Hand-over note after visiting a group of water-testing and teaching laboratories.

They need a dual-inlet bottle-top dispenser: a hand-worked instrument that screws onto a reagent bottle and gives a set dose, and can also draw from a second bottle beside it. Today they unscrew the instrument to rinse, dilute or top up, and acid gets spilt. They want to do four jobs without unscrewing it: dispense, clear air back into the mounted bottle, rinse or dilute from the second bottle, and refill the mounted one.

- **Volume:** 5 to 60 mL, set and locked by hand, 1 mL marks. 0.6% systematic and 0.2% random error at 60 mL (ISO 8655-5). The user can recalibrate.
- **Bottles:** sold with two 500 mL bottles of the usual form, 86 mm wide and 176 mm to the rim, GL45 neck. It must also empty bottles 250 mm deep.
- **Room:** the hood shelf is 700 mm above the bench, with the instrument lifted to its full dose. A 500 mL conical flask, 105 mm wide and 180 mm high, stands beside the bottle under the outlet, on any side.
- **Mass:** 1 kg at most without bottles.
- **Hand force:** 40 N at most with water.
- **Abuse:** a 60 N jerk at the end of filling; a 100 N push against a shut outlet.
- **Liquids:** water, ethanol and acids up to 1.8 g/mL, at 15 to 40 °C. No metal may touch them.
- **Cleaning:** steam at 121 °C, 15 minutes. Partial dismantling is accepted.
- **Quantity and cost:** 5,000 a year, at a factory cost below 110 euros without bottles.

We are an ordinary maker of laboratory instruments. In house and nearby we can call on sheet-metal work, machining, printing, plastics moulding, extrusion and welding, rubber work, castings, glassworks, electronics assembly, coating, and the catalogue suppliers of seals and fasteners.

# The design

**What the brief comes down to**

One stroke must deliver 60 mL. The hood limits closed height plus stroke. The liquid may touch only glass, fluoropolymers and resistant rubber, and the cost rules out making everything from those. Two loads size the structure: 60 N at the upper stop, and 100 N on a blocked pump.

**1. One pump with two valves**

Two pumps side by side would give two sources, but they double the glass, pistons and calibration. I use one pump. A side valve picks the source, and a front valve picks the nozzle or the mounted bottle. Two 90° levers give the four jobs.

**2. Bore 25.4 mm, stroke 118.4 mm**

- Area is π/4 × 25.4² = 507 mm², so the stroke gives 60.0 mL and 1 mL is 1.97 mm on the scale.
- A 20 mm bore needs 191 mm of stroke. That adds 73 mm to the closed height and 73 mm to the lift, about 764 mm in all, which is over the shelf.
- A 32 mm bore is shorter, but 1 mL shrinks to 1.24 mm. Marks 0.7 mm wide would stand only 0.5 mm apart, and pressure on the piston costs 1.6 times the force.

**3. Glass barrel, PTFE piston**

- 0.6% of volume is 0.3% of bore, or 0.08 mm. Precision-drawn borosilicate tube holds that as supplied, so only the lead-ins are ground.
- The barrel is 30 mm outside. A 100 N push makes 100/507 = 0.2 MPa, and the hoop stress is 0.2 × 12.7/2.3 = 1.1 MPa.
- The piston is a PTFE cup with a thin band 0.05 mm over the bore. A dry O-ring inside presses the band out, so rubber does not meet the liquid here. The band's friction also holds the sleeve where it is left.

**4. A PTFE block holds the passages**

- The manifold is 45 mm across. PTFE can't be melt-moulded, so it is turned from a billet and drilled from five sides. One cross hole is closed by a pressed plug.
- Two 5 mm glass balls on ground glass seats are the check valves. They lift 2 mm and fall back by weight, because a spring would put metal in the liquid.
- A screw over each ball lies flush with the barrel's floor. Removing it frees the ball for cleaning.
- The barrel empties through a 4 mm port in its floor, so the piston sweeps the air out when priming.

**5. Taper plugs for both valves**

- A straight plug leaks once it wears. A 1:5 taper under a 40 N wave spring follows the wear: 0.1 mm on the diameter is 0.5 mm of sinking. The lever has 1 mm of room for it.
- Each plug has a 3 mm cross hole for its tube and a lengthwise groove for the mounted bottle. The wall between them is 1.3 mm.
- The front valve's core is round, so it is turned from PTFE. Two M3 set screws hold it outside its seals.
- The side core has two parallel passages in a flat neck, which is poor turning work. It is moulded in PFA, and only the seat for its plug is bored afterwards. A collar with opposite-hand threads draws it onto two face seals.

**6. Polypropylene wherever liquid doesn't run**

The cost and the 1 kg limit decide this. The PTFE block alone weighs about 0.25 kg (113 cm³ × 2.2 g/cm³). Housing, sleeve, nuts, rings and levers are therefore injection-moulded PP, which bears 121 °C. At 5,000 a year, tools with slides and unscrewing cores are justified. They ask for about 0.5° of draft, even walls and threads of at least 1 mm pitch with open ends.

**7. Setting, stopping and calibrating the dose**

- An inner lug and an outer slider pinch the slotted sleeve wall. Lifting ends when the lug meets a flange on the barrel cover. A lower slider gives a longer stroke.
- Half a turn of the M4 knob frees it by 0.35 mm. Clamped with about 250 N, the two faces hold 2 × 250 × 0.2 = 100 N when freshly locked. PP creeps under the clamp, and below 150 N of clamp force the stop would slip at 60 N.
- A 1 mm pitch nut under the cap shifts the piston in the sleeve, 0.51 mL a turn. An O-ring brakes it.
- The cap is flat and the nut's fluted head only 6.5 mm high. A sloping cap over a 10 mm head would stand 17 mm taller, and on a bottle 250 mm deep it would pass the shelf by 9 mm plus the bottle's floor.

**8. Reach, swivel, intake and foot**

- The body turns on the base, sealed by an O-ring, so the nozzle can face any side while the bottle stays put.
- The nozzle tip is 115.5 mm from the axis and 230 mm above the bench. Foot ring and flask together need 60 + 52.5 = 112.5 mm.
- The intake is telescopic: a 6 mm FEP tube in an 8 mm one. It reaches 152 mm below the rim when closed and 302 mm when drawn out.
- The side tube reaches 166 mm below the second bottle's rim, which is 84 mm short in a bottle 250 mm deep. Its loop is therefore 50 mm taller than the bends need, and holds 99 mm of tube to draw down through the neck fitting. That serves when the mounted bottle is as deep. Beside a mounted 500 mL bottle, the deep one's rim stands above the tube's guide, whose foot is 204 mm up. The tube is then pulled up out of the guide and led over the rim: of its 801 mm, 43 mm lie in the valve and arm and 250 mm in the bottle, which leaves 508 mm for the way between.
- A split PP foot ring, 120 mm across, hugs the lowest 50 mm of the mounted bottle and reaches under its rounded heel. The bottle still stands on the bench, so no height is added, and its marks show in the split.
- On the bottle alone the instrument would tip at an estimated 7° when empty, short of the 10° tilt usual for bench instruments. With the bottle empty, the sleeve lifted and 60 mL of 1.8 g/mL acid in the barrel, the centre of mass is estimated 250 mm up and 5 mm off the axis. The ring then tips at arctan((60 − 5)/250) = 12.4°, less about 1° for the bottle's play in it.

**How the pieces are made**

- **Injection moulded:** all PP pieces except the shaft; the PFA core.
- **Turned, then drilled or milled as needed:** manifold, outlet core, plugs, piston, valve screws, spout, blanking plug and gland, all PTFE.
- **Extruded:** FEP tubes, two of them formed warm; the PP shaft, sawn, chamfered and cross-drilled.
- **Glass:** bottles blown, barrel drawn, seats pressed and ground.
- **Bought:** 2 balls, 11 FKM O-rings (the wetted ones in a chemical-resistant grade), 2 wave springs, 2 M3 × 20 set screws, 3 spring pins, M4 × 16 bolt, insert, plain washer and bowed washer.

**How it goes together**

1. Fit seats, balls, screws, plug, spout and O-rings to the manifold.
2. Weld the snout into the body. Set the body on the base, fit the swivel nut from inside, then drop in the manifold.
3. Push in the outlet core and pin it. Add plug, spring, bush and lever, then strap, nut, holder, pipe and cap.
4. Build the selector on the bench, weld its shells, and draw it in with the collar. Add its nut and holder.
5. Fit barrel, cover and retainer ring.
6. Put the setter and lower ring on the sleeve, and the sleeve over the cover. Fit the stop flange with its pin, then the sleeve head.
7. Insert piston, shaft and calibration nut from above. Snap on the cap.
8. Fit intake tubes, adapter and mounted bottle, and push the foot ring up onto it. Set the second bottle beside it, then fit the side tube. Tip the cap off, calibrate with water and refit it.

**Check against the brief**

| Target | Verdict |
|---|---|
| Four jobs without unscrewing | Met, by two levers |
| 5–60 mL, 1 mL marks, hand lock | Met |
| 0.6% and 0.2% error | To be tested |
| User calibration | Met, 0.51 mL a turn |
| GL45, two 500 mL bottles | Met |
| Bottles 250 mm deep | Met. Mounted bottle: reach 302 mm. Second bottle: 166 + 99 = 265 mm with the loop drawn down; beside a mounted 500 mL bottle, with the tube out of its guide and led over the rim |
| 700 mm shelf | Met on the 500 mL bottle, about 618 mm lifted (500 + 118). Not shown on a bottle 250 mm deep, which adds 250 − 176 = 74 mm and its floor: 692 mm leaves only 7 mm for the floor. The buyer's deep bottles have to be measured; if the rim is over 257 mm up, the instrument must be made lower |
| Flask 105 × 180 mm, any side | Met, 3 mm beside the foot ring and 50 mm above; a connected second bottle has to be moved round too |
| 1 kg | Estimated 0.85 kg, of which the foot ring is 0.05 kg; to be weighed |
| 40 N hand force | Estimated 25–30 N, 35 N at the ends; to be tested |
| 60 N jerk | Clamp estimated at 100 N when fresh; to be tested after days locked at 40 °C. If it slips, slider and sleeve need teeth |
| 100 N on a shut outlet | Glass at 1.1 MPa; tightness to be tested |
| Liquids to 1.8 g/mL, 15–40 °C | Not met yet: the nozzle cap is PP and meets drips, and strong oxidising acids attack PP. It must change to a fluoropolymer such as PFA. The rest is to be tested |
| No metal in the liquid | Met: all metal parts lie on the dry side of the seals |
| 121 °C steam | Piston out and knob loose; to be tested |
| 110 euros | Not costed; served by PP housings and the moulded side core. Pieces, assembly and the share of the tools have to be priced before release |

**Trade-offs I accept**

- The instrument is tall on a narrow bottle. Even with the foot ring it tips at an estimated 11°, so the user steadies the bottle. The ring fits 86 mm bottles only, and sits looser on a narrow one; the tilt is to be tested on the narrowest.
- In a 1.8 g/mL acid a ball weighs only 65 mm³ × 0.43 g/cm³ = 0.03 g, so it seats slowly. Near 2.2 g/mL it would hardly sink.
- Below 60 mL the dose stop relies on friction.
- Drawing the piston for cleaning means calibrating again.

To the buyer: release waits for the new nozzle cap, the costing and above all the tilt test, because a toppled bottle spills acid. It must take in your 250 mm deep bottles, which stand without the foot ring.

design.py (build123d, millimetres) builds the pieces and their assembly, and ends with product, the parts list, where each made piece names the folder of its shop programs. Its other words: bodies: what moves as one, the first standing still; joins: how the copies of a body hold; joints: a tree, each at 0 in the pose drawn; after: joints that move first; holds_by: the pair that keeps a setting, or hand, or load; lifted: off the floor for this move; stops: copies that meet at the end of a range; order: each copy with the way it comes from, and how far; show: about six seconds of the product at work; comes_out: pulls right out; beside: lies by the product; slings: cloth or cord fast to two bodies; in_place: wound, tied or threaded where it sits; yearly: how many are made in a year; spec: the ratings, loads, sizes and flows of such a product; turn: leaves its place by turning. Part 1 of 2:

FILE: design.py
"""Dual-inlet bottle-top dispenser, 5 to 60 mL, on two 500 mL bottles."""
from math import cos, pi, radians, sin, tan

from build123d import *


DRAFT = 0.5
LEAN = tan(radians(DRAFT))
PRESS, SEAL_PRESS, LEVER_PRESS, SLIP = 0.1, 0.05, 0.16, 0.1  # on the diameter
BARB = 1.1  # times the bore of its tube
PLAY, DRAW = 0.3, 0.5  # between mouldings; left under a nut, so that it clamps before it bottoms
PITCH, FINE = 1.5, 1  # of the housing threads, and of the valves' threads
GATE_ROOM = 0.7  # over the vestige of a gate, which stands up to 0.5 proud
CORD, SEAL_DEPTH, SEAL_W = 1.5, 1.2, 2  # the small O-rings, squeezed 20%, and their grooves
SET_SCREW_D, SET_SCREW_PITCH = 3, 0.5

# Bottles and their caps
BOTTLE_D, BOTTLE_H, BOTTLE_WALL, NECK_BORE = 86, 176, 3, 31
GL45, GL45_PITCH, GL45_L = 45, 4, 12  # GL45 neck and cap
CAP_D, CAP_SKIRT, CAP_TOP, CAP_GRIP, CAP_RIBS = 50.8, 23, 3, 8, 48
SECOND_X = 130
MARKS = [5.5 + ml * 1000 / (pi * (BOTTLE_D / 2 - BOTTLE_WALL) ** 2) for ml in (100, 200, 300, 400)]
MARK_W, MARK_DEPTH = 1, 0.45
MOUNT_D, MOUNT_PITCH, MOUNT_L, MOUNT_BORE = 30, 3, 16, 23  # thread between adapter and base
FOOT_RING_D, FOOT_RING_H, FOOT_RING_T, FOOT_RING_HOLE, FOOT_RING_SPLIT, HEEL = 120, 50, 3, 78, 14, 12  # the bottle has its full width from the heel up

# Heights above the bench
BASE_Z = BOTTLE_H + CAP_TOP
BODY_Z, BODY_TOP = 209.5, 310.5
SIDE_Z, NOZZLE_Z = 237.5, 279.5
MANIFOLD_Z, SHOULDER_Z, BARREL_Z, FLOOR_Z = 222, 292, 295, 303
RING_TOP, RING_GAP, SLEEVE_Z, HEAD_Z, SKIRT_Z = 319, 1, 332, 470.5, 476
SLIDER_Z = 339

# Base and body
BASE_D, BASE_RIM, BASE_H, BASE_TAPER, BASE_FLUTES, FOOT_D = 64.5, 5, 37.5, 3, 24, 48.5
JOURNAL_D, SWIVEL_THREAD, SWIVEL_NUT_D, SWIVEL_NUT_H = 36, 34, 40.2, 8
BODY_D, BODY_TOP_D, BODY_BORE, BODY_FLOOR, BODY_THREAD, BODY_NECK = 53, 54.5, 45, 2.5, 51.6, 4.5
SNOUT_L, BOSS_D, BOSS_L, BOSS_THREAD, BOSS_END = 45, 22.5, 29.8, 19, 35.5
SNOUT = [(SNOUT_L, 11.7, 11.8, 11.8), (12, 20.5, 14.5, 23)]  # reach, half width, rise, drop
SNOUT_BLEND, SNOUT_WALL, SNOUT_Z, SNOUT_TOP = 15, 3, 246, 307
RING_D, SLEEVE_THREAD = 55, 51

# Pump
BORE, BARREL_D, VOLUME, LEAST = 25.4, 30, 60, 5
STROKE = round(VOLUME * 1000 / (pi * BORE**2 / 4), 1)
COVER_D, COVER_NECK, FLANGE_D, LUG_RISE = 37, 7, 49.6, 5
FLANGE_Z = SLIDER_Z + LUG_RISE + STROKE
COVER_H = FLANGE_Z + COVER_NECK - SHOULDER_Z
COVER_BORE = BARREL_D + 0.4
BARREL_L = SHOULDER_Z + COVER_H - 2 * PLAY - BARREL_Z
FLANGE_LID, FLANGE_RIBS, FLANGE_PIN_X, FLANGE_PIN_L = 2, 6, 16.8, 4
PISTON_D, PISTON_L, CROWN, PISTON_GROOVE, PISTON_SEAL_Z, PISTON_SEAL_W, PISTON_PIN_Z, PISTON_PIN_L = BORE - 0.25, 22, 4, 23.3, 7, 4, 16, 24
SHAFT_D, SHAFT_BORE, STUD_L, PIN_D, PIN_L, PIN_AT = 18, 10, 14, 3, 16, 7
STUD_D = SHAFT_BORE - PLAY
CAL_D, CAL_PITCH, CAL_Z, CAL_H, CAL_THREAD_L, CAL_BORE, CAL_GROOVE, CAL_SEAL_Z, CAL_HUB, CAL_FLUTES = 30, 1, 474, 22, 9.5, 30.6, 27.05, 12.5, 15.5, 12
SHAFT_L = CAL_Z - FLOOR_Z - CROWN

# Manifold and check valves
MANIFOLD_D, STEM_D, STEM_L, STEM_GROOVE, STEM_SEAL_Z, STEM_SEAL_W, SPIGOT_L = 45, 28.4, 12, 25.4, 5.5, 2.8, 12
BARREL_SEAL_Z, BARB_L = 298.5, 3.5
PASSAGE, SMALL_PASSAGE, INTAKE_D, RISER_D, RETURN_D, VENT_D = 3.5, 3, 4, 5, 6.5, 3
INLET, OUTLET, DOWN_PORT = (6, 0, 284.5), (-3.3, 4.7, 269), (3.9, 7.2)  # under each seat; the barrel's way out
RETURN_Y, VENT_X, VENT_Z, LINK_Y, LINK_Z, BLANK_X, BLANK_D, BLANK_L = -8.2, -8.5, 227, 6, 265.5, -6.5, 5, 14
SEAT_D, SEAT_H, SEAT_BORE, SEAT_MOUTH, SEAT_ANGLE, BALL_D, CHAMBER_D = 6, 4, 3, 4.8, 30, 5, 6.5
SCREW_D, SCREW_L, INLET_SCREW_L, SCREW_HEAD_D, SCREW_HEAD, SCREW_RELIEF, SCREW_SLOT, SCREW_SLOT_L, SCREW_SEAL_Z = 8, 7.5, 9.5, 9, 1.5, 1.5, 2.5, 5, 284
TAP_Z = FLOOR_Z - SCREW_L - 2 * FINE
BALL_Z = SEAT_H - SEAT_MOUTH / 2 / tan(radians(SEAT_ANGLE)) + BALL_D / 2 / sin(radians(SEAT_ANGLE))
BALL_LIFT = FLOOR_Z - INLET_SCREW_L - (BALL_D**2 - SCREW_SLOT**2) ** 0.5 / 2 - INLET[2] - BALL_Z
SPOUT_D, SPOUT_L, SPOUT_SEAT_D, SPOUT_SEAT = 5.8, 18, 7, 5

# Joints of the two cores with the manifold, from its axis
CORE_D, CORE_FLOOR, CORE_GAP, CORE_SEAL, NIPPLE_D, NIPPLE_FLOOR, NIPPLE_SEAL, NIPPLE_LEAD = 20, 10, 1.5, 14.2, 8, 4.5, 7, 0.4
CORE_MOUTH, CORE_LEAD_ANGLE, CORE_LEAD_ROOT, CORE_LEAD_EDGE = 20.8, 20, 2, 1  # lead-in for the core's O-ring, to ISO 3601-2, and its two radii
CORE_SCREW_X, CORE_SCREW_Y, CORE_SCREW_L = 6.5, 18, 20
STUB_D, STUB_FLOOR, STUB_THREAD, KEY_W, KEY_Y = 14.6, 16, 17, 2.4, 2.5

# Plug valves: x runs from the plug to the tube, z = 0 is the tube's axis
FRONT_Y, SIDE_X, DECK, TOWER_D, SHELL_DROP, SHELL_GAP = 35.5, 49.5, 17, 18, 16, 0.3
PLUG_D, PLUG_TAPER, PLUG_TIP, PLUG_BORE, PLUG_SEAL_Z, PLUG_SHOULDER, PLUG_STEM, PLUG_FLAT = 10, 5, 4.5, 11, 6.3, 9, 8, 2.5  # 10 across at z = 0, taper 1:5
GROOVE_W, GROOVE_FLOOR, SPRING_D, SPRING_BORE, SPRING_H, BUSH_D = 3, 2.8, 11.6, 8.6, 2.4, 14
RETURN_DROP, SOURCE_DROP, OUTLET_FLOOR, SELECTOR_FLOOR, BARREL_OD, BARREL_TOP, NECK_D, NECK_W = 6, 7.5, -7.5, -9.5, 14, 8.5, 6.6, 12
WINDOW_W, WINDOW_DRAFT = 13.2, 3  # the shells' window for the selector's neck: its width at the seam, and the lean of its sides
BUSH_Z, BOSS_Z, PORTS = PLUG_SHOULDER + SPRING_H, SIDE_Z - SOURCE_DROP / 2, (SIDE_Z, SIDE_Z - SOURCE_DROP)
LEVER_L, LEVER_H, LEVER_HUB, LEVER_TIP, LEVER_SOCKET, LEVER_TURN = 23.5, 11.5, 13, 7, 8.5, 90
LEVER_LUG_AT, LEVER_LUG, PEG, PEG_H = 22.5, 25, 30, 2.5  # the lever's stops
PEGS = [LEVER_LUG_AT - (LEVER_LUG + PEG) / 2, LEVER_LUG_AT + (LEVER_LUG + PEG) / 2 + LEVER_TURN]
PLUG_SINK = 1  # left under the lever, so that the spring can follow the taper as it beds in and creeps
LEVER_Z = DECK + PLUG_SINK
BUSH_TOP = DECK + PLAY - GATE_ROOM
NUT_D, NUT_L, NUT_LIP, NUT_HOLE, NUT_THREAD, NUT_FLUTES = 23.5, 18.5, 2.5, 15.2, 18, 16
NUT_RELIEF, CORE_END, NOSE_D, NOSE_TIP, NOSE_L, TUBE_DEPTH = 5.2, 13.5, 9, 7, 3, 8  # from the nut's mouth
FRONT_NUT, SIDE_NUT, COLLAR_L = SNOUT_L + 1 + 2 * DRAW - FRONT_Y, 9.1, 10
COLLAR_STEP = BOSS_END + 0.2 - BOSS_L

# Tubes and their holders
TUBE_D, TUBE_BORE = 5, 3.5
HOLDER_X, ARM_L, ARM_W, ARM_H = CORE_END + DRAW, 33.5, 10, 13.5
BEND_X, BEND_R, BEND_ANGLE, GUIDE_AT, GUIDE_L, GUIDE_D, GUIDE_BORE, TIP_AT = 48.5, 15, 83, 18.5, 15, 13, 7, 49.5
BEND_HOLES, BEND_HOLE_D = 5, 1.2  # in the rib under a holder's bend
TIP_CAP_D, TIP_CAP_L, TIP_CAP_DEPTH, STRAP_W, STRAP_T = 6.8, 10, 6, 3, 1
INTAKE_OD, INTAKE_BORE, INTAKE_END, EXTENSION_D, EXTENSION_BORE, EXTENSION_END, GLAND_H = 8, 6.5, 40, 6, 5, 24, 6
INTAKE_TOP = MANIFOLD_Z - STEM_L
EXTENSION_L = INTAKE_TOP - SPIGOT_L - GLAND_H - EXTENSION_END  # pushed right in, it still stands out of the tube
SIDE_LOOP = [(111, 0, 237.5, 50), (180, 10, 241, 120), (244, 10, 278, 54), (238.5, 5, 396, 50), (185, -5, 426.5, 51), (131, -13, 397.5, 52), (121, -14, 280, 150),
             (122.6, -0.8, 224, 50), (130, 0, 177, 150), (152, 0, 10)]  # corners, with their radii

# Sleeve, setter and cap
SLEEVE_D, SLEEVE_WALL, SLEEVE_L = 54.6, 2.2, HEAD_Z - SLEEVE_Z
SLEEVE_TOP_D = SLEEVE_D + 2 * SLEEVE_L * LEAN  # the taper is the core's draft
SLOT_W, SLOT_TOP, SLOT_FOOT, TICK_X, TICK_W, TICK_DEPTH = 4.4, 465, 5, -8.5, 0.7, 0.4
HEAD_THREAD, HEAD_SPIGOT, HEAD_COLLAR, HEAD_BEAD, HUB_D, THUMB_W, THUMB_H = 53.6, 4.5, 52.6, 53.4, 35, 16, 2.5
SLIDER_W, SLIDER_T, LUG_W, LUG_T, BOLT_D, BOLT_L, BOLT_PITCH, BOLT_AF, BOLT_HEAD = 13, 3, 12, 6, 4, 16, 0.7, 7, 2.8
KNOB_D, KNOB_H, KNOB_REACH, KNOB_TIP, INSERT_D, INSERT_L, KNOB_TURN = 14, 11, 13, 7, 5, 6, 180
WASHER_D, WASHER_T, BOW_T, KNOB_GAP = 9, 0.8, 0.15, 0.2  # under the knob
TOP_RISE, TOP_SHIFT, TOP_LONG, TOP_WIDE, TOP_H, TOP_WALL = 16, 1, 31, 29.7, 8, 1.7
TOP = Plane((0, TOP_SHIFT, TOP_RISE), (0, 1, 0))

# Bore x cord; the wetted ones are of the ETP grade of FKM, which bears acids, esters and ketones
O_RINGS = {"Piston": (18, 3), "Brake": (27, 2), "Swivel": (25, 2), "Barrel": (23, CORD), "Core": (17.5, CORD), "Plug": (8.5, CORD), "Nipple": (5.5, CORD), "Screw": (4, CORD), "Port": (PASSAGE, CORD)}

UP = (Align.CENTER, Align.CENTER, Align.MIN)
CUT = Mode.SUBTRACT


def outline(*corners, plane=Plane.XZ):
    """A face through corners (u, v), or (u, v, radius) where one is rounded."""
    with BuildSketch(plane) as sketch:
        Polygon(*[c[:2] for c in corners], align=None)
        for u, v, radius in (c for c in corners if len(c) == 3):
            fillet(sketch.vertices().sort_by_distance((u, v, 0))[0], radius)
    return sketch.sketch


def disc(d, plane=Plane.XY):
    return Face(Wire.make_circle(d / 2, plane))


def rod(d, start, end):
    way = Vector(end) - Vector(start)
    return Solid.make_cylinder(d / 2, way.length, Plane(start, z_dir=way))


def sector(inner, outer, middle, angle, z, height):
    wall = outline((inner, z), (outer, z), (outer, z + height), (inner, z + height)).face()
    return Solid.revolve(wall.rotate(Axis.Z, middle - angle / 2), angle, Axis.Z)


def seal_groove(d, z):
    """The groove of a small O-ring that seals in a bore of diameter d."""
    return sector(d / 2 - SEAL_DEPTH, d, 0, 360, z - SEAL_W / 2, SEAL_W)


def teardrop(big, small, reach, z=0):
    """Two circles on the x axis and the tangents between them."""
    s = (big - small) / 2 / reach
    c = (1 - s * s) ** 0.5
    with BuildSketch(Plane.XY.offset(z)) as sketch:
        with BuildLine():
            hub = ThreePointArc((big / 2 * s, big / 2 * c), (-big / 2, 0), (big / 2 * s, -big / 2 * c))
            tip = ThreePointArc((reach + small / 2 * s, -small / 2 * c), (reach + small / 2, 0), (reach + small / 2 * s, small / 2 * c))
            Line(hub @ 1, tip @ 0)
            Line(tip @ 1, hub @ 0)
        make_face()
    return sketch.sketch


def flutes(count, r, z, length, taper, d, depth):
    """Round grooves up a cone that narrows by taper from radius r at height z."""
    start = Vector(r + d / 2 - depth, 0, z)
    groove = rod(d, start, start + Vector(-tan(radians(taper)), 0, 1) * length)
    return [groove.rotate(Axis.Z, 360 * (k + 0.5) / count) for k in range(count)]


def route(corners):
    """Straights and arcs through corners (x, y, z, radius), from the first to the last."""
    points, edges = [Vector(c[:3]) for c in corners], []
    here = points[0]
    for before, corner, after, c in zip(points, points[1:], points[2:], corners[1:]):
        a, b = (corner - before).normalized(), (after - corner).normalized()
        leg = c[3] * tan(radians(a.get_angle(b)) / 2)
        edges += [Edge.make_line(here, corner - a * leg), Edge.make_tangent_arc(corner - a * leg, a, corner + b * leg)]
        here = corner + b * leg
    return edges + [Edge.make_line(here, points[-1])]


def down_guide(distance):
    """A point on the axis of a holder's guide, measured from where it crosses the arm's axis."""
    return Vector(BEND_X + distance * cos(radians(BEND_ANGLE)), 0, -distance * sin(radians(BEND_ANGLE)))


FRONT = Pos(0, -FRONT_Y, NOZZLE_Z) * Rot(0, 0, -90)
SIDE = Pos(SIDE_X, 0, SIDE_Z)
FRONT_HOLDER, SIDE_HOLDER = FRONT * Pos(FRONT_NUT + HOLDER_X, 0, 0), SIDE * Pos(SIDE_NUT + HOLDER_X, 0, 0)
GUIDE_WAY = down_guide(1) - down_guide(0)
GUIDE_FOOT = Plane(down_guide(GUIDE_AT + GUIDE_L), z_dir=(0.35, 0, -1))
TIP_CAP = Plane(down_guide(TIP_AT - TIP_CAP_DEPTH), (0, 1, 0), -GUIDE_WAY)
TUBE_START = CORE_END - TUBE_DEPTH - HOLDER_X
PIPE_ROUTE = [(TUBE_START, 0, 0), (BEND_X, 0, 0, BEND_R), tuple(down_guide(TIP_AT))]
SIDE_ROUTE = [tuple((SIDE_HOLDER * Pos(TUBE_START, 0, 0)).position), *SIDE_LOOP]
SLIDER_R = SLEEVE_D / 2 + (SLIDER_Z - SLEEVE_Z) * LEAN
SETTER = Plane((0, -SLIDER_R, SLIDER_Z), (1, 0, 0), (0, -1, -LEAN))
BOTTLE_OUTER = [(0, 2), (22, 2, 15), (28, 0, 12), (BOTTLE_D / 2, 0, 12), (BOTTLE_D / 2, 109, 35), (22, 141, 12), (22, 147.5, 1.5), (24.2, 149, 1.5), (24.2, 151.5, 1.5),
                (21, 153, 1.5), (21, BOTTLE_H - GL45_L - 1.5, 1.5), (GL45 / 2, BOTTLE_H - GL45_L), (GL45 / 2, BOTTLE_H, 1)]
BOTTLE_INNER = [(0, 6), (22, 6, 15), (28, 4, 8), (BOTTLE_D / 2 - BOTTLE_WALL, 4, 9), (BOTTLE_D / 2 - BOTTLE_WALL, 108, 32), (18.5, 140, 14), (NECK_BORE / 2, 156, 20), (NECK_BORE / 2, BOTTLE_H)]
SEAT = [(SEAT_BORE / 2, 0), (SEAT_D / 2 - 0.15, 0), ((SEAT_D + PRESS) / 2, 1), ((SEAT_D + PRESS) / 2, SEAT_H), (SEAT_MOUTH / 2, SEAT_H), (SEAT_BORE / 2, SEAT_H - (SEAT_MOUTH - SEAT_BORE) / 2 / tan(radians(SEAT_ANGLE)))]


def make_bottle():
    with BuildPart() as part:
        revolve(outline(*BOTTLE_OUTER, *BOTTLE_INNER[::-1]))
        with Locations(*[(0, -BOTTLE_D / 2, z) for z in MARKS]):
            Box(BOTTLE_D, 2 * MARK_DEPTH, MARK_W, mode=CUT)
    return part.part


def make_foot_ring():  # split, so that it springs onto the glass; the bottle's marks show in the split
    r, rim, t, h, w = (BOTTLE_D - PRESS) / 2, FOOT_RING_D / 2, FOOT_RING_T, FOOT_RING_H, FOOT_RING_SPLIT / 2
    with BuildPart() as part:
        revolve(outline((FOOT_RING_HOLE / 2 - 0.05, 0), (rim, 0), (rim - 0.05, t), (r + t, t, 2), (r + t - h * LEAN, h),
                        (r + (h - HEEL) * LEAN, h), (r - (HEEL - t) * LEAN, t), (FOOT_RING_HOLE / 2, t)))
        extrude(outline((-w, 0), (-w - h * LEAN, h), (w + h * LEAN, h), (w, 0)), FOOT_RING_D, dir=(0, -1, 0), mode=CUT)
    return part.part


def bottle_cap(hole):
    """GL45 cap with a ribbed grip; z = 0 is the bottle's rim."""
    r = CAP_D / 2
    with BuildPart() as part:
        revolve(outline((hole / 2, 0), (GL45 / 2, 0), (GL45 / 2, -GL45_L), (GL45 / 2 + 0.2, -GL45_L - 0.3), (GL45 / 2 + 0.3, -CAP_SKIRT),
                        (r - 0.45, -CAP_SKIRT), (r - 0.28, -CAP_GRIP), (r, -CAP_GRIP), (r - 0.2, CAP_TOP, 0.8), (hole / 2, CAP_TOP)))
        add(flutes(CAP_RIBS, r, 1 - CAP_GRIP, CAP_GRIP + CAP_TOP, 1.1, 2, 0.28), mode=CUT)
    return part.part


def make_adapter():
    with BuildPart() as part:
        add(bottle_cap(MOUNT_BORE))
        top = CAP_TOP + MOUNT_L - 0.5
        revolve(outline((MOUNT_BORE / 2, CAP_TOP), (MOUNT_D / 2, CAP_TOP), (MOUNT_D / 2, top - 0.8), (MOUNT_D / 2 - 0.8, top), (MOUNT_BORE / 2 + 0.15, top)))
    return part.part


def make_neck_fitting():
    return bottle_cap(TUBE_D + 1.5)


def make_base():
    r, deck, neck = BASE_D / 2, BODY_Z - BASE_Z, MANIFOLD_Z - 1 - BASE_Z
    web, journal, foot, hub = deck - 2.5, deck + BODY_FLOOR + PLAY, FOOT_D / 2, MOUNT_D / 2
    with BuildPart() as part:
        revolve(outline((hub, 0), (hub + 2.7, 0), (hub + 3, web), (foot - 2.6, web), (foot - 2.3, 0.3), (foot - 0.1, 0.3, 2), (foot + 0.2, web), (r - 3.9, web),
                        (r - 2.5, BASE_RIM), (r, BASE_RIM), (r - (BASE_H - 5 - BASE_RIM) * tan(radians(BASE_TAPER)), BASE_H - 5, 8), (r - 3.9, BASE_H), (BODY_D / 2 + 0.6, BASE_H),
                        (BODY_D / 2 + 0.4, deck), (JOURNAL_D / 2, deck), (JOURNAL_D / 2, journal), (SWIVEL_THREAD / 2, journal), (SWIVEL_THREAD / 2, neck),
                        (STEM_D / 2 + 0.9, neck), (STEM_D / 2 + 0.26, neck - 1.5), (STEM_D / 2 + 0.03, MOUNT_L), (hub, MOUNT_L)))
        add(flutes(BASE_FLUTES, r, BASE_RIM + 1.5, BASE_H, BASE_TAPER, 4, 0.65), mode=CUT)
    return part.part


def make_swivel_nut():
    r = SWIVEL_NUT_D / 2
    with BuildPart() as part:
        revolve(outline((SWIVEL_THREAD / 2, 0), (r, 0), (r - 0.15, SWIVEL_NUT_H), (SWIVEL_THREAD / 2, SWIVEL_NUT_H)))
        with Locations((0, 0, SWIVEL_NUT_H - 2)):  # slots for a tube key
            Box(2 * r, 3, 2, align=UP, mode=CUT)
            Box(3, 2 * r, 2, align=UP, mode=CUT)
    return part.part


def snout_window():
    """The part of the body's wall that is moulded with the snout, with a step to locate it."""
    low, high = SNOUT_Z - BODY_Z, SNOUT_TOP - BODY_Z
    with BuildPart() as part:  # the seam lets the snout be cored
        extrude(outline((0, low), (0, high), (-60, high + 0.7), (-60, low - 0.7), plane=Plane.YZ), BODY_D, both=True)
        with Locations(*[(side * (BODY_D / 2 + 1), 0, 0) for side in (1, -1)]):
            Box(4, 3, BODY_TOP, mode=CUT)
    return part.part


def body_bore():
    return Solid.make_cone(BODY_BORE / 2, BODY_BORE / 2 + 110 * LEAN, 110, Plane((0, 0, BODY_FLOOR), (0, 1, 0)))


def blended(wall):
    """The body's outside with the snout run into it, or that shape a wall further in."""
    with BuildPart() as part:
        Cone(BODY_D / 2 - wall, BODY_TOP_D / 2 - wall, BODY_TOP - BODY_Z, rotation=(0, 0, 90), align=UP)
        for reach, half, rise, drop in SNOUT:
            with BuildSketch(Plane((0, -reach, NOZZLE_Z - BODY_Z + (rise - drop) / 2), (0, 0, 1), (0, -1, 0))):
                Ellipse((rise + drop) / 2 - wall, half - wall)
        loft()
        fillet(part.edges(Select.NEW), SNOUT_BLEND + wall)
    return part.part


def make_body():
    h, boss = BODY_TOP - BODY_Z, BOSS_Z - BODY_Z
    with BuildPart() as part:
        Cone(BODY_D / 2, BODY_TOP_D / 2, h, rotation=(0, 0, 90), align=UP)
        add(rod(BOSS_D, (0, 0, boss), (BOSS_L, 0, boss)))
        add(rod(BOSS_THREAD, (0, 0, boss), (BOSS_END, 0, boss)))
        add(rod(BODY_THREAD, (0, 0, h), (0, 0, h + BODY_NECK)))
        add([body_bore(), snout_window()], mode=CUT)
        Cylinder((JOURNAL_D + PLAY) / 2, BODY_FLOOR, align=UP, mode=CUT)
        with BuildSketch(Plane.XY.offset(BODY_FLOOR)):  # ribs that carry the manifold
            with PolarLocations(SWIVEL_NUT_D / 2 + PLAY + 2, 12, 15):
                Rectangle(4, 2.8)
        extrude(amount=MANIFOLD_Z - BODY_Z - BODY_FLOOR, taper=DRAFT)
        with BuildSketch(Plane.YZ.offset(STUB_FLOOR)):  # bore for the selector's stub, with two keys
            with Locations((0, boss)):
                Circle(STUB_D / 2 + 0.05)
            with Locations(*[(side * STUB_D / 2, boss) for side in (1, -1)]):
                Rectangle(STUB_D - 2 * KEY_Y - 2, KEY_W, mode=CUT)
        extrude(amount=BOSS_END, taper=-DRAFT, mode=CUT)
        add(rod(VENT_D, (0, 0, VENT_Z - BODY_Z), (-BODY_D, 0, VENT_Z - BODY_Z)), mode=CUT)  # vent
    return part.part


def stop_pegs():
    return [sector(BUSH_D / 2 + 0.15, TOWER_D / 2 - 0.35, middle, PEG, DECK - 1, PEG_H + 1) for middle in PEGS]


def snout_hollow(wall):
    """The room in the snout, less a beam that carries the plug bush's thread."""
    with BuildPart() as part:
        add(blended(wall))
        with BuildSketch(Plane((0, TOWER_D / 2 - FRONT_Y, NOZZLE_Z - BODY_Z + DECK), (1, 0, 0), (0, -1, 0))):
            RectangleRounded(TOWER_D, TOWER_D - 1, 3)
        extrude(amount=TOWER_D + 2, taper=-1, mode=CUT)
    return part.part


def snout_bore():
    return Solid.make_cone(CORE_D / 2 + 0.1, CORE_D / 2 + 0.7, SNOUT_L, Plane((0, -SNOUT_L, NOZZLE_Z - BODY_Z), z_dir=(0, 1, 0)))


def make_snout(hole=BUSH_D):
    nozzle = NOZZLE_Z - BODY_Z
    with BuildPart() as part:
        add(blended(0))
        extrude(Pos(0, -FRONT_Y / 2, nozzle + DECK) * Rot(0, 0, -90) * teardrop(TOWER_D + 2, TOWER_D - 0.6, FRONT_Y / 2), -DECK / 2, taper=-3)  # deck under the lever
        add([Pos(0, 0, -BODY_Z) * FRONT * peg for peg in stop_pegs()])
        add(snout_hollow(SNOUT_WALL), mode=CUT)
        add(snout_window(), mode=Mode.INTERSECT)
        add([snout_bore(), rod(hole, (0, -FRONT_Y, nozzle), (0, -FRONT_Y, nozzle + DECK))], mode=CUT)
        extrude(disc(BUSH_D + 0.1, Plane((0, -FRONT_Y, nozzle + DECK))), DECK, taper=-1, mode=CUT)
    return part.part


def manifold_profile():
    r, stem, spigot, barrel, top = MANIFOLD_D / 2, STEM_D / 2, INTAKE_BORE * BARB / 2, BORE / 2 - 0.1, FLOOR_Z - MANIFOLD_Z
    lower = [(spigot - 0.6, -STEM_L - SPIGOT_L), (spigot, BARB_L - 0.5 - STEM_L - SPIGOT_L), (spigot, -STEM_L), (stem - 0.5, -STEM_L), (stem, 0.5 - STEM_L), (stem, 0), (r - 0.3, 0), (r, 0.3)]
    shoulder, seat, register = SHOULDER_Z - MANIFOLD_Z, BARREL_Z - MANIFOLD_Z, round(COVER_BORE / 2 + COVER_H * LEAN - 0.15, 1)
    upper = [(r, shoulder - 0.3), (r - 0.3, shoulder), (register, shoulder), (register, seat - 0.4), (register - 0.4, seat), (barrel, seat), (barrel, top - 1), (barrel - 0.4, top)]
    return lower, upper


def manifold_holes():
    """For each side that the drill comes from: name, diameter, and the middle of the hole's floor.
    The barrel empties through a port in its floor, too narrow for air to rise in against the flow; the outlet valve empties at its top."""
    valves, (x, y, _) = (INLET, OUTLET), OUTLET
    return {
        (0, 0, 1): [*[("screw head", SCREW_HEAD_D + 2 * SLIP, (*v[:2], FLOOR_Z - SCREW_HEAD)) for v in valves], *[("tap hole", SCREW_D - FINE, (*v[:2], TAP_Z - 2 * FINE)) for v in valves],
                    *[("ball chamber", CHAMBER_D, (*v[:2], v[2] + SEAT_H)) for v in valves], *[("seat", SEAT_D, v) for v in valves],
                    ("outlet riser", INTAKE_D, (x, y, LINK_Z - 1.5)), ("down port", INTAKE_D, (*DOWN_PORT, LINK_Z - 1.5)),
                    *[("core screw", SET_SCREW_D + SLIP, (side * CORE_SCREW_X, -CORE_SCREW_Y, NOZZLE_Z - CORE_SCREW_L / 2 - DRAW)) for side in (1, -1)]],
        (0, 0, -1): [("spout seat", SPOUT_SEAT_D, (0, RETURN_Y, INTAKE_TOP + SPOUT_SEAT)), ("return", RETURN_D, (0, RETURN_Y, NOZZLE_Z - RETURN_DROP + 0.5)),
                     ("intake", INTAKE_D, (0, 0, SIDE_Z - SOURCE_DROP + 2)), ("vent", VENT_D, (VENT_X, 0, VENT_Z + 1.5))],
        (0, -1, 0): [("core socket", CORE_D, (0, -CORE_FLOOR, NOZZLE_Z)), ("nipple", NIPPLE_D, (0, -NIPPLE_FLOOR, NOZZLE_Z)), ("delivery", PASSAGE, (-0.5, y, NOZZLE_Z))],
        (1, 0, 0): [("stub socket", STUB_D + 2 * SLIP, (STUB_FLOOR, 0, BOSS_Z)), *[("O-ring seat", PASSAGE + 2 * CORD, (STUB_FLOOR - SEAL_DEPTH, 0, port)) for port in PORTS],
                    ("suction", PASSAGE, (INLET[0], 0, PORTS[0])), ("supply", PASSAGE, (0, 0, PORTS[1]))],
        (-1, 0, 0): [("blanking plug", BLANK_D, (BLANK_X, LINK_Y, LINK_Z)), ("link", PASSAGE, (DOWN_PORT[0], LINK_Y, LINK_Z)), ("vent port", VENT_D - 0.5, (VENT_X, 0, VENT_Z))]}


def core_lead_in():
    """(radius, y) from the mouth of the core's socket inward. The O-ring passes the screw holes free, and is squeezed only behind them."""
    mouth, bore, end = CORE_MOUTH / 2, CORE_D / 2, -CORE_SEAL - SEAL_W / 2
    return [(mouth, -MANIFOLD_D / 2), (mouth, end - (mouth - bore) / tan(radians(CORE_LEAD_ANGLE)), CORE_LEAD_ROOT), (bore, end, CORE_LEAD_EDGE), (bore, -CORE_SEAL)]


def make_manifold():
    lower, upper = manifold_profile()
    with BuildPart() as part:
        revolve(outline((0, lower[0][1]), *lower, *upper, (0, upper[-1][1])))
        add([sector(STEM_GROOVE / 2, STEM_D, 0, 360, -STEM_SEAL_Z - STEM_SEAL_W / 2, STEM_SEAL_W), seal_groove(BORE, BARREL_SEAL_Z - MANIFOLD_Z)], mode=CUT)
        add(sector((INTAKE_BORE + PRESS) / 2, INTAKE_OD, 0, 360, BARB_L - STEM_L - SPIGOT_L, SPIGOT_L - BARB_L), mode=CUT)  # leaves the hose barb
        for side, holes in manifold_holes().items():
            for _, d, (x, y, z) in holes:
                extrude(disc(d, Plane((x, y, z - MANIFOLD_Z), z_dir=side)), 100, mode=CUT)
        for x, y, _ in (INLET, OUTLET):
            extrude(disc(SCREW_D, Plane((x, y, TAP_Z - MANIFOLD_Z))), 100, mode=CUT)
        with Locations((*INLET[:2], SIDE_Z - MANIFOLD_Z)):  # inlet riser, and the point of its drill
            Cylinder(RISER_D / 2, INLET[2] - SIDE_Z, align=UP, mode=CUT)
            Cone(RISER_D / 2, 0, 0.3 * RISER_D, rotation=(180, 0, 0), align=UP, mode=CUT)
        extrude(disc(NIPPLE_D + 2 * NIPPLE_LEAD, Plane((0, -CORE_FLOOR, NOZZLE_Z - MANIFOLD_Z), z_dir=(0, 1, 0))), 1, taper=30, mode=CUT)
        level = Plane.XY.offset(NOZZLE_Z - MANIFOLD_Z)
        revolve(outline((0, -MANIFOLD_D / 2), *core_lead_in(), (0, -CORE_SEAL), plane=level), Axis(level.origin, (0, 1, 0)), mode=CUT)
    return part.part


def make_valve_seat():  # a hook through its bore draws it out
    with BuildPart() as part:
        revolve(outline(*SEAT))
    return part.part


NOSE_R, NOSE_END = (CHAMBER_D - SLIP) / 2, NOZZLE_Z + PASSAGE / 2 - FLOOR_Z
STOP_D, DIMPLE_D, DIMPLE = 3.5, 2.5, 0.6
BALL_STOP = OUTLET[2] + BALL_Z + (BALL_D**2 - DIMPLE_D**2) ** 0.5 / 2 + BALL_LIFT - FLOOR_Z
SCREW = [(NOSE_R, -SCREW_L), (SCREW_D / 2, 0.7 - SCREW_L), (SCREW_D / 2, -SCREW_HEAD), (SCREW_HEAD_D / 2, -SCREW_HEAD), (SCREW_HEAD_D / 2, 0)]
INLET_SCREW = [(NOSE_R, -INLET_SCREW_L), *SCREW]
OUTLET_SCREW = [(STOP_D / 2, BALL_STOP), (STOP_D / 2, NOSE_END), (NOSE_R - 0.25, NOSE_END), (NOSE_R, NOSE_END + 0.5), *SCREW]
SCREW_NECK = SCREW_D - 1.3 * FINE


def valve_screw(profile, slot_depth):
    """Flush with the barrel's floor, at z = 0; taken out with a screwdriver, it frees the ball."""
    with BuildPart() as part:
        revolve(outline((0, profile[0][1]), *profile, (0, 0)))
        add(sector(SCREW_NECK / 2, SCREW_D, 0, 360, -SCREW_HEAD - SCREW_RELIEF, SCREW_RELIEF), mode=CUT)
        with BuildSketch():
            SlotOverall(SCREW_SLOT_L, SCREW_SLOT)
        extrude(amount=-slot_depth, mode=CUT)
    return part.part


def make_inlet_screw():  # the liquid passes through its slot, which the ball can't cover
    return valve_screw(INLET_SCREW, INLET_SCREW_L)


def make_outlet_screw():  # fills the pocket down to the delivery hole; its dimple centres the lifted ball
    with BuildPart() as part:
        add(valve_screw(OUTLET_SCREW, SCREW_HEAD))
        add([seal_groove(CHAMBER_D, SCREW_SEAL_Z - FLOOR_Z), rod(DIMPLE_D, (0, 0, BALL_STOP), (0, 0, BALL_STOP + DIMPLE))], mode=CUT)
    return part.part


BLANK = [(BLANK_D / 2 - 0.2, 0), ((BLANK_D + PRESS) / 2, 1), ((BLANK_D + PRESS) / 2, BLANK_L)]


def make_blanking_plug():
    with BuildPart() as part:
        revolve(outline((0, 0), *BLANK, (0, BLANK_L)))
    return part.part


SPOUT = [(SPOUT_D / 2, -SPOUT_L), (SPOUT_D / 2, 0), ((SPOUT_SEAT_D + PRESS) / 2, 0), ((SPOUT_SEAT_D + PRESS) / 2, SPOUT_SEAT - 1), (SPOUT_SEAT_D / 2 - 0.2, SPOUT_SEAT)]


def make_return_spout():  # leads the returned liquid past the adapter's rim
    with BuildPart() as part:
        revolve(outline((PASSAGE / 2, -SPOUT_L), *SPOUT, (PASSAGE / 2, SPOUT_SEAT)))
    return part.part


def plug_radius(z, press=0):
    return (PLUG_D + press + z / PLUG_TAPER) / 2


def plug_seat(floor):
    """(radius, z) from the mouth down: lead-in and bore for the O-ring, then the taper."""
    r = PLUG_BORE / 2
    return [(r + 0.5, CORE_D / 2), (r + 0.5, PLUG_SEAL_Z + 2), (r, PLUG_SEAL_Z + 1), (r, (PLUG_BORE - PLUG_D) * PLUG_TAPER), (plug_radius(floor), floor)]


def plug_room(floor, stock=0):
    return Solid.revolve(outline((0, CORE_D / 2), *[(r - stock, z) for r, z in plug_seat(floor)], (0, floor)).face(), 360, Axis.Z)


def outlet_core_profile():
    """(radius, x) from the nipple to the ferrule nose."""
    tip, back, step, end = NIPPLE_FLOOR - FRONT_Y, CORE_FLOOR + CORE_GAP - FRONT_Y, FRONT_NUT + 2, FRONT_NUT + CORE_END
    r, nipple, thread = (CORE_D - SLIP) / 2, (NIPPLE_D - SLIP) / 2, NUT_THREAD / 2
    return ([(nipple - 0.3, tip), (nipple, tip + 0.5), (nipple, back), (r - 0.3, back), (r, back + 0.5)],
            [(r, step), (thread, step), (thread, end - 1), (thread - 1, end), (NOSE_D / 2, end), (NOSE_TIP / 2, end + NOSE_L)])


CORE_SEALS = [(NIPPLE_D, NIPPLE_SEAL - FRONT_Y), (CORE_D, CORE_SEAL - FRONT_Y)]
CORE_SCREWS = [(CORE_SCREW_Y - FRONT_Y, side * CORE_SCREW_X) for side in (1, -1)]


def make_outlet_core():
    """Two set screws through it stand in the manifold at both ends. The return drains between its two O-rings."""
    back, front = outlet_core_profile()
    socket = FRONT_NUT + CORE_END - TUBE_DEPTH
    with BuildPart() as part:
        revolve(outline((SMALL_PASSAGE / 2, back[0][1]), *back, *front, ((TUBE_D - PRESS) / 2, front[-1][1]), ((TUBE_D - PRESS) / 2, socket), (PASSAGE / 2, socket), (PASSAGE / 2, 0), (SMALL_PASSAGE / 2, 0),
                        plane=Plane.YX), Axis.X)
        revolve(outline((NUT_THREAD / 2 - 1.1, front[0][1]), (NUT_THREAD, front[0][1]), (NUT_THREAD, front[0][1] + 2.5), (NUT_THREAD / 2 - 1.1, front[0][1] + 2.5), plane=Plane.YX), Axis.X, mode=CUT)
        add([Rot(0, 90, 0) * seal_groove(d, x) for d, x in CORE_SEALS], mode=CUT)
        add(plug_room(OUTLET_FLOOR), mode=CUT)
        add(rod(SMALL_PASSAGE, (-FRONT_Y, 0, -RETURN_DROP), (-2, 0, -RETURN_DROP)), mode=CUT)
        with Locations(*CORE_SCREWS):
            Cylinder(SET_SCREW_D / 2, CORE_D, mode=CUT)
    return part.part


STUB_END, STUB_THREAD_X = STUB_FLOOR - SIDE_X, (BOSS_L + DRAW + COLLAR_STEP - SIDE_X, -TOWER_D / 2 - DRAW)


def make_selector_core(stock=0):
    """The collar draws the stub's flat end onto the two O-rings in the manifold; its grooves take the keys of the body's boss."""
    (start, front), end, r, middle = STUB_THREAD_X, SIDE_NUT + CORE_END, STUB_D / 2, -SOURCE_DROP / 2
    with BuildPart() as part:
        add(rod(BARREL_OD + PRESS, (0, 0, 2.5 - SHELL_DROP), (0, 0, BARREL_TOP)))
        for z in (0, -SOURCE_DROP):
            add(rod(NECK_D, (front, 0, z), (0, 0, z)))
        with Locations((front, 0, middle)):
            Box(-front, NECK_W, SOURCE_DROP, align=(Align.MIN, Align.CENTER, Align.CENTER))
        revolve(outline((0, STUB_END), (r - 0.2, STUB_END), (r, STUB_END + 0.6), (r, start), (STUB_THREAD / 2, start), (STUB_THREAD / 2, front), (0, front), plane=Plane.YX.offset(-middle)), Axis((0, 0, middle), (1, 0, 0)))
        for side in (1, -1):
            with BuildSketch(Plane((STUB_END - 1, side * KEY_Y, middle), (1, 0, 0), (0, side, 0))):
                Rectangle(-BARREL_OD / 2 - STUB_END, KEY_W, align=(Align.MIN, Align.CENTER))
            extrude(amount=r, taper=-1, mode=CUT)
        revolve(outline((0, 0), (5, 0), (5, SIDE_NUT + 2.3), (NUT_THREAD / 2, SIDE_NUT + 2.7), (NUT_THREAD / 2, end), (6.9, end), (6.7, SIDE_NUT + 5), (NOSE_D / 2 + 0.2, SIDE_NUT + 5),
                        (NOSE_D / 2, end), (NOSE_TIP / 2, end + NOSE_L), (0, end + NOSE_L), plane=Plane.YX), Axis.X)
        add(plug_room(SELECTOR_FLOOR, stock), mode=CUT)
        add(rod(PASSAGE, (STUB_END, 0, 0), (end, 0, 0)), mode=CUT)
        add(rod(PASSAGE, (STUB_END, 0, -SOURCE_DROP), (0, 0, -SOURCE_DROP)), mode=CUT)
        add(rod(TUBE_D - PRESS, (end - TUBE_DEPTH, 0, 0), (end + NOSE_L, 0, 0)), mode=CUT)
    return part.part


PLUG_TOP, PLUG_LAND = LEVER_Z + LEVER_SOCKET, PLUG_SEAL_Z - SEAL_W
PLUG = [(plug_radius(-PLUG_TIP) - 0.3, -PLUG_TIP), *[(plug_radius(z, SEAL_PRESS), z) for z in (0.5 - PLUG_TIP, PLUG_LAND)], (plug_radius(PLUG_LAND, SEAL_PRESS), PLUG_SHOULDER),
        (PLUG_STEM / 2, PLUG_SHOULDER), (PLUG_STEM / 2, LEVER_Z), (PLUG_STEM / 2 - 0.08, PLUG_TOP - 0.4), (PLUG_STEM / 2 - 0.5, PLUG_TOP)]


def make_valve_plug():
    """In line, the cross hole joins pump and tube. Across, the groove joins the pump to the room under the tip, which leads to the mounted bottle."""
    with BuildPart() as part:
        revolve(outline((0, -PLUG_TIP), *PLUG, (0, PLUG_TOP)))
        add([seal_groove(PLUG_BORE, PLUG_SEAL_Z), rod(SMALL_PASSAGE, (-PLUG_D, 0, 0), (PLUG_D, 0, 0))], mode=CUT)
        with BuildSketch(Plane((0, GROOVE_FLOOR, 0), (0, 0, -1), (0, 1, 0))):
            SlotCenterPoint((PLUG_TIP, 0), (0, 0), GROOVE_W)
        extrude(amount=PLUG_D, mode=CUT)
        with Locations((0, PLUG_FLAT + PLUG_STEM / 2, LEVER_Z)):  # one flat, so that the lever fits one way only
            Box(PLUG_D, PLUG_STEM, LEVER_SOCKET, align=UP, mode=CUT)
    return part.part


def make_plug_spring():
    return tube(SPRING_D, SPRING_BORE, SPRING_H)


def make_plug_bush():  # screwed in over the spring to just under the deck, so that its gate clears the lever; taken out, it frees the plug
    r, bore = BUSH_D / 2, (PLUG_STEM + PLAY) / 2
    with BuildPart() as part:
        revolve(outline((bore, BUSH_Z), (r, BUSH_Z), (r, BUSH_TOP), (bore + 0.06, BUSH_TOP)))
        with Locations((0, 0, BUSH_TOP - 1.5)):  # slot for a forked key
            Box(2, BUSH_D, 1.5, align=UP, mode=CUT)
    return part.part


def shell_outside(side):
    """The half of the selector's shell above (1) or below (-1) the tube's axis, before it is hollowed."""
    top, r = DECK if side > 0 else -SHELL_DROP, TOWER_D / 2
    with BuildPart() as part:
        revolve(outline((0, 0), (r, 0), (r - 0.25, top, 0.6), (0, top)))
        revolve(outline((0, 0), (r - 0.5, 0), (NUT_D / 2 - 0.5, 5.5), (NUT_D / 2 - 0.5, SIDE_NUT - DRAW - 0.1), (CORE_D / 2, SIDE_NUT - DRAW), (CORE_D / 2, SIDE_NUT + 2), (0, SIDE_NUT + 2.2), plane=Plane.YX), Axis.X)
        split(bisect_by=Plane.XY.offset(side * SHELL_GAP / 2), keep=Keep.TOP if side > 0 else Keep.BOTTOM)
    return part.part


def shell_windows(side):
    """The ways out of a shell: round for the selector's nose, and with leaning sides for its neck."""
    w, depth = WINDOW_W / 2, NECK_D / 2 + 0.25 + (side < 0) * SOURCE_DROP
    end = w - depth * tan(radians(WINDOW_DRAFT))
    with BuildPart() as part:
        add(rod(BARREL_OD - 1, (0, 0, 0), (SIDE_X, 0, 0)))
        extrude(outline((w, 0), (-w, 0), (-end, side * depth, 3), (end, side * depth, 3), plane=Plane.YZ), SIDE_X, dir=(-1, 0, 0))
    return part.part


def valve_shell(side):
    r, seat, thread = BARREL_OD / 2, BARREL_TOP if side > 0 else 2.5 - SHELL_DROP, BARREL_TOP + 1.5
    ceiling = [(SPRING_D / 2 + 0.5, seat), (SPRING_D / 2 + 0.4, thread), (BUSH_D / 2, thread), (BUSH_D / 2, DECK), (0, DECK)] if side > 0 else [(0, seat)]
    with BuildPart() as part:
        add(shell_outside(side))
        add(rod(TOWER_D - 1, (0, 0, 0), (0, 0, side * SHELL_GAP)))  # weld land
        revolve(outline((0, 0), (r + 0.55, 0), (r + 0.3, seat - side * 3.3), (r, seat - side * 2.7), (r, seat), *ceiling), mode=CUT)
        add(shell_windows(side), mode=CUT)
        if side > 0:
            add(stop_pegs())
    return part.part


def make_upper_shell():
    return valve_shell(1)


def make_lower_shell():
    return valve_shell(-1)


def make_lever():
    with BuildPart() as part:
        extrude(teardrop(LEVER_HUB, LEVER_TIP, LEVER_L - LEVER_TIP / 2, PEG_H), LEVER_H - PEG_H, taper=4)
        extrude(outline((-LEVER_HUB, 0), (LEVER_L + 1, 0), (LEVER_L + 1, LEVER_H - 3), (7, LEVER_H - 0.1, 70), (-LEVER_HUB, LEVER_H - 0.1)), LEVER_HUB, both=True, mode=Mode.INTERSECT)
        fillet([e for e in part.edges() if e.bounding_box().min.Z > 7 and len([f for f in part.faces() if e in f.edges() and f.normal_at().Z > 0.9]) == 1], 0.7)
        add([rod(LEVER_HUB - 0.4, (0, 0, 0), (0, 0, PEG_H)), sector(1, TOWER_D / 2 - 0.4, LEVER_LUG_AT, LEVER_LUG, 0, PEG_H)])  # hub, and the lug that meets the stop pegs
        with BuildSketch():
            Circle((PLUG_STEM - LEVER_PRESS) / 2)
            with Locations((0, PLUG_FLAT + PLUG_STEM / 2)):
                Rectangle(PLUG_STEM, PLUG_STEM, mode=CUT)
        extrude(amount=LEVER_SOCKET, taper=0.55, mode=CUT)
        extrude(teardrop(5, 3.4, 9, PEG_H).moved(Pos(11.2, 0, 0)), 4.6, taper=3, mode=CUT)
    return part.part


def make_collar():  # a coupling nut: right hand on the body's boss, left hand on the selector's stub
    r = BOSS_D / 2
    with BuildPart() as part:
        revolve(outline((BOSS_THREAD / 2, 0), (r, 0), (r - 0.5, COLLAR_L, 1.2), (STUB_THREAD / 2, COLLAR_L), (STUB_THREAD / 2, COLLAR_STEP), (BOSS_THREAD / 2, COLLAR_STEP)))
        add(flutes(NUT_FLUTES, r, 1, COLLAR_L, 2.9, 3, 0.3), mode=CUT)
    return part.part


def make_chuck_nut():  # the relief before its thread clears the selector core's gate
    r, lip, relief = NUT_D / 2, NUT_L - NUT_LIP, NUT_THREAD / 2 + GATE_ROOM
    with BuildPart() as part:
        revolve(outline((CORE_D / 2 + 0.15, 0), (r, 0), (r - 0.9, NUT_L, 2.5), (NUT_HOLE / 2, NUT_L), (NUT_HOLE / 2, lip), (NUT_THREAD / 2, lip),
                        (NUT_THREAD / 2, NUT_RELIEF), (relief, NUT_RELIEF), (relief + 0.05, 2.7), (CORE_D / 2 + 0.1, 2.7)))
        add(flutes(NUT_FLUTES, r, 3, NUT_L, 2.8, 4, 0.45), mode=CUT)
    return part.part


def holder_bore():
    """The cone that squeezes a core's nose onto the tube, and the tube's way along the arm."""
    return Solid.revolve(outline((0, 0), (NOSE_D / 2 - 0.2, 0), (NOSE_TIP / 2 - 0.2, NOSE_L), (TUBE_D / 2 + 0.3, ARM_L + 1), (0, ARM_L + 1), plane=Plane.YX).face(), 360, Axis.X)


def guide_bore():
    """Upright, so that a side core forms it; the tube lies slantwise in it."""
    return Solid.make_cone(GUIDE_BORE / 2, GUIDE_BORE / 2 + 0.2, GUIDE_L + 4, Plane(down_guide(GUIDE_AT + GUIDE_L / 2) + (0, 0, GUIDE_L / 2 + 1), z_dir=(0, 0, -1)))

def make_tube_holder():
    r, barb, inside = NUT_HOLE / 2 - 0.1, NUT_L - NUT_LIP - HOLDER_X - 0.04, Vector(-sin(radians(BEND_ANGLE)), 0, -cos(radians(BEND_ANGLE)))
    under = lambda offset, radius: [(BEND_X - offset * tan(radians(BEND_ANGLE / 2)), -offset, radius), tuple(down_guide(GUIDE_AT + GUIDE_L + 3.5) + inside * offset)[::2]]
    with BuildPart() as part:
        for x, wide, low, high in ((barb, ARM_W, -ARM_H / 2, ARM_H / 2), (ARM_L + 1, ARM_W - 1.2, -GUIDE_D / 2, 4.4)):
            with BuildSketch(Plane.YZ.offset(x)):
                with Locations((0, (low + high) / 2)):
                    RectangleRounded(wide, high - low, 2.6)
        loft()
        extrude(outline((0, -ARM_H), (ARM_L + 4, -ARM_H), (ARM_L - 3, 5.4, 7), (0, ARM_H / 2 + 1)), ARM_W / 2 + 1, both=True, taper=3, mode=Mode.INTERSECT)
        bed, back = TUBE_D / 2 + 0.3, GUIDE_D / 2 + 0.1
        extrude(outline((ARM_L - 5, -bed), *under(bed, BEND_R - bed), *under(back, BEND_R - back)[::-1], (ARM_L - 5, -back)), ARM_W / 2 - 1.2, both=True, taper=2)
        with BuildSketch(Plane.XZ):
            with Locations((BEND_X - BEND_R * tan(radians(BEND_ANGLE / 2)), -BEND_R)):
                with PolarLocations(BEND_R - (bed + back) / 2, BEND_HOLES, 90 - BEND_ANGLE, BEND_ANGLE, endpoint=True):
                    Circle(BEND_HOLE_D / 2)
        extrude(amount=ARM_W / 2 - 1, both=True, taper=-1, mode=CUT)
        add(Plane(down_guide(GUIDE_AT), z_dir=GUIDE_WAY) * Solid.revolve(outline((0, -0.5), (GUIDE_D / 2, 0.3, 0.6), (GUIDE_D / 2, GUIDE_L + 3), (0, GUIDE_L + 3)).face(), 360, Axis.Z))
        add(GUIDE_FOOT * Box(2 * GUIDE_D, 2 * GUIDE_D, 8, align=UP, mode=Mode.PRIVATE), mode=CUT)
        add(guide_bore(), mode=CUT)
        revolve(outline((0, 0), (r, 0), (r + 0.6, barb - 0.6), (r + 0.6, barb), (r, barb), (r, barb + 1.3), (0, barb + 1.6), plane=Plane.YX), Axis.X)
        add(holder_bore(), mode=CUT)
    return part.part


def hose(corners):
    path = Wire(route(corners))
    with BuildPart() as part:
        with BuildSketch(Plane(path @ 0, z_dir=path % 0)):
            Circle(TUBE_D / 2)
            Circle(TUBE_BORE / 2, mode=CUT)
        sweep(path=path)
    return part.part


def make_delivery_pipe():
    return hose(PIPE_ROUTE)


def make_side_tube():  # a limp hose, formed to the loop in which it lies
    return hose(SIDE_ROUTE)


def make_nozzle_cap():
    """Its tapered bore wedges on the pipe, well before the pipe meets the floor."""
    r = TIP_CAP_D / 2
    bore = lambda depth: ((TUBE_D - PRESS) / 2 + (TIP_CAP_DEPTH - depth) / 32, -depth)
    with BuildPart() as part:
        revolve(outline((0, -TIP_CAP_L), (r - 0.15, -TIP_CAP_L, 0.5), (r, -STRAP_T - 0.4), (r, -0.4), (r + 0.4, -0.4), (r + 0.4, 0.4), (r - 0.4, 0.4), bore(0.4),
                        bore(TIP_CAP_L - 1), (0, 1 - TIP_CAP_L)))
    return part.part


STRAP_X, STRAP_EYE = -HOLDER_X - STRAP_T / 2, TIP_CAP.offset(-0.4 - STRAP_T / 2)


def make_strap():  # moulded in the curve in which it hangs
    along = STRAP_EYE.y_dir
    corners = [(STRAP_X, 0, -CORE_D / 2 - 0.5), (STRAP_X, 0, -31, 20), (*(STRAP_EYE.origin + along * 26), 50), tuple(STRAP_EYE.origin + along * (TIP_CAP_D / 2 + 0.5))]
    with BuildPart() as part:
        with BuildSketch(Plane(corners[0])):
            Rectangle(STRAP_T, STRAP_W)
        sweep(path=Wire(route(corners)))
        with BuildSketch(Plane.YZ.offset(STRAP_X)):
            Circle(NUT_D / 2 - 0.2)
            Circle(CORE_D / 2 + 0.15, mode=CUT)
        with BuildSketch(STRAP_EYE):
            Circle(TIP_CAP_D / 2 + 1.8)
            with Locations((0, -TIP_CAP_D / 2 - 1.5)):
                SlotOverall(9, 5, rotation=90)
        extrude(amount=STRAP_T / 2, both=True)
        extrude(disc(TIP_CAP_D - PRESS, STRAP_EYE.offset(STRAP_T / 2)), -STRAP_T, taper=-9, mode=CUT)
    return part.part


def tube(d, bore, length, end=Align.MIN):
    with BuildPart() as part:
        Cylinder(d / 2, length, align=(*UP[:2], end))
        Cylinder(bore / 2, length, align=(*UP[:2], end), mode=CUT)
    return part.part


def make_intake_tube():
    return tube(INTAKE_OD, INTAKE_BORE, INTAKE_TOP - INTAKE_END)


def make_intake_extension():
    return tube(EXTENSION_D, EXTENSION_BORE, EXTENSION_L)


GLAND_LIP, GLAND_NECK = (INTAKE_BORE + 0.2) / 2, 4
GLAND = [(EXTENSION_BORE / 2 - 0.2, -7), (EXTENSION_BORE * BARB / 2, -4.5), (EXTENSION_BORE * BARB / 2, 0), (EXTENSION_D / 2, 0), (GLAND_LIP, 1), (GLAND_LIP, GLAND_H - 2), (EXTENSION_D / 2, GLAND_H)]


def make_intake_gland():  # its lip seals and grips in the intake tube
    with BuildPart() as part:
        revolve(outline((PASSAGE / 2, GLAND[0][1]), *GLAND, (PASSAGE / 2, GLAND[-1][1])))
        add(sector((EXTENSION_BORE + PRESS) / 2, INTAKE_OD, 0, 360, -GLAND_NECK, GLAND_NECK), mode=CUT)  # leaves the hose barb
    return part.part


BARREL_BORE = [(BORE / 2 + 0.35, 0), (BORE / 2, 1.5), (BORE / 2, BARREL_L - 1.5), (BORE / 2 + 0.35, BARREL_L)]


def make_barrel():  # precision-bore tube with a lead-in at each end
    with BuildPart() as part:
        revolve(outline(*BARREL_BORE, (BARREL_D / 2, BARREL_L), (BARREL_D / 2, 0)))
    return part.part
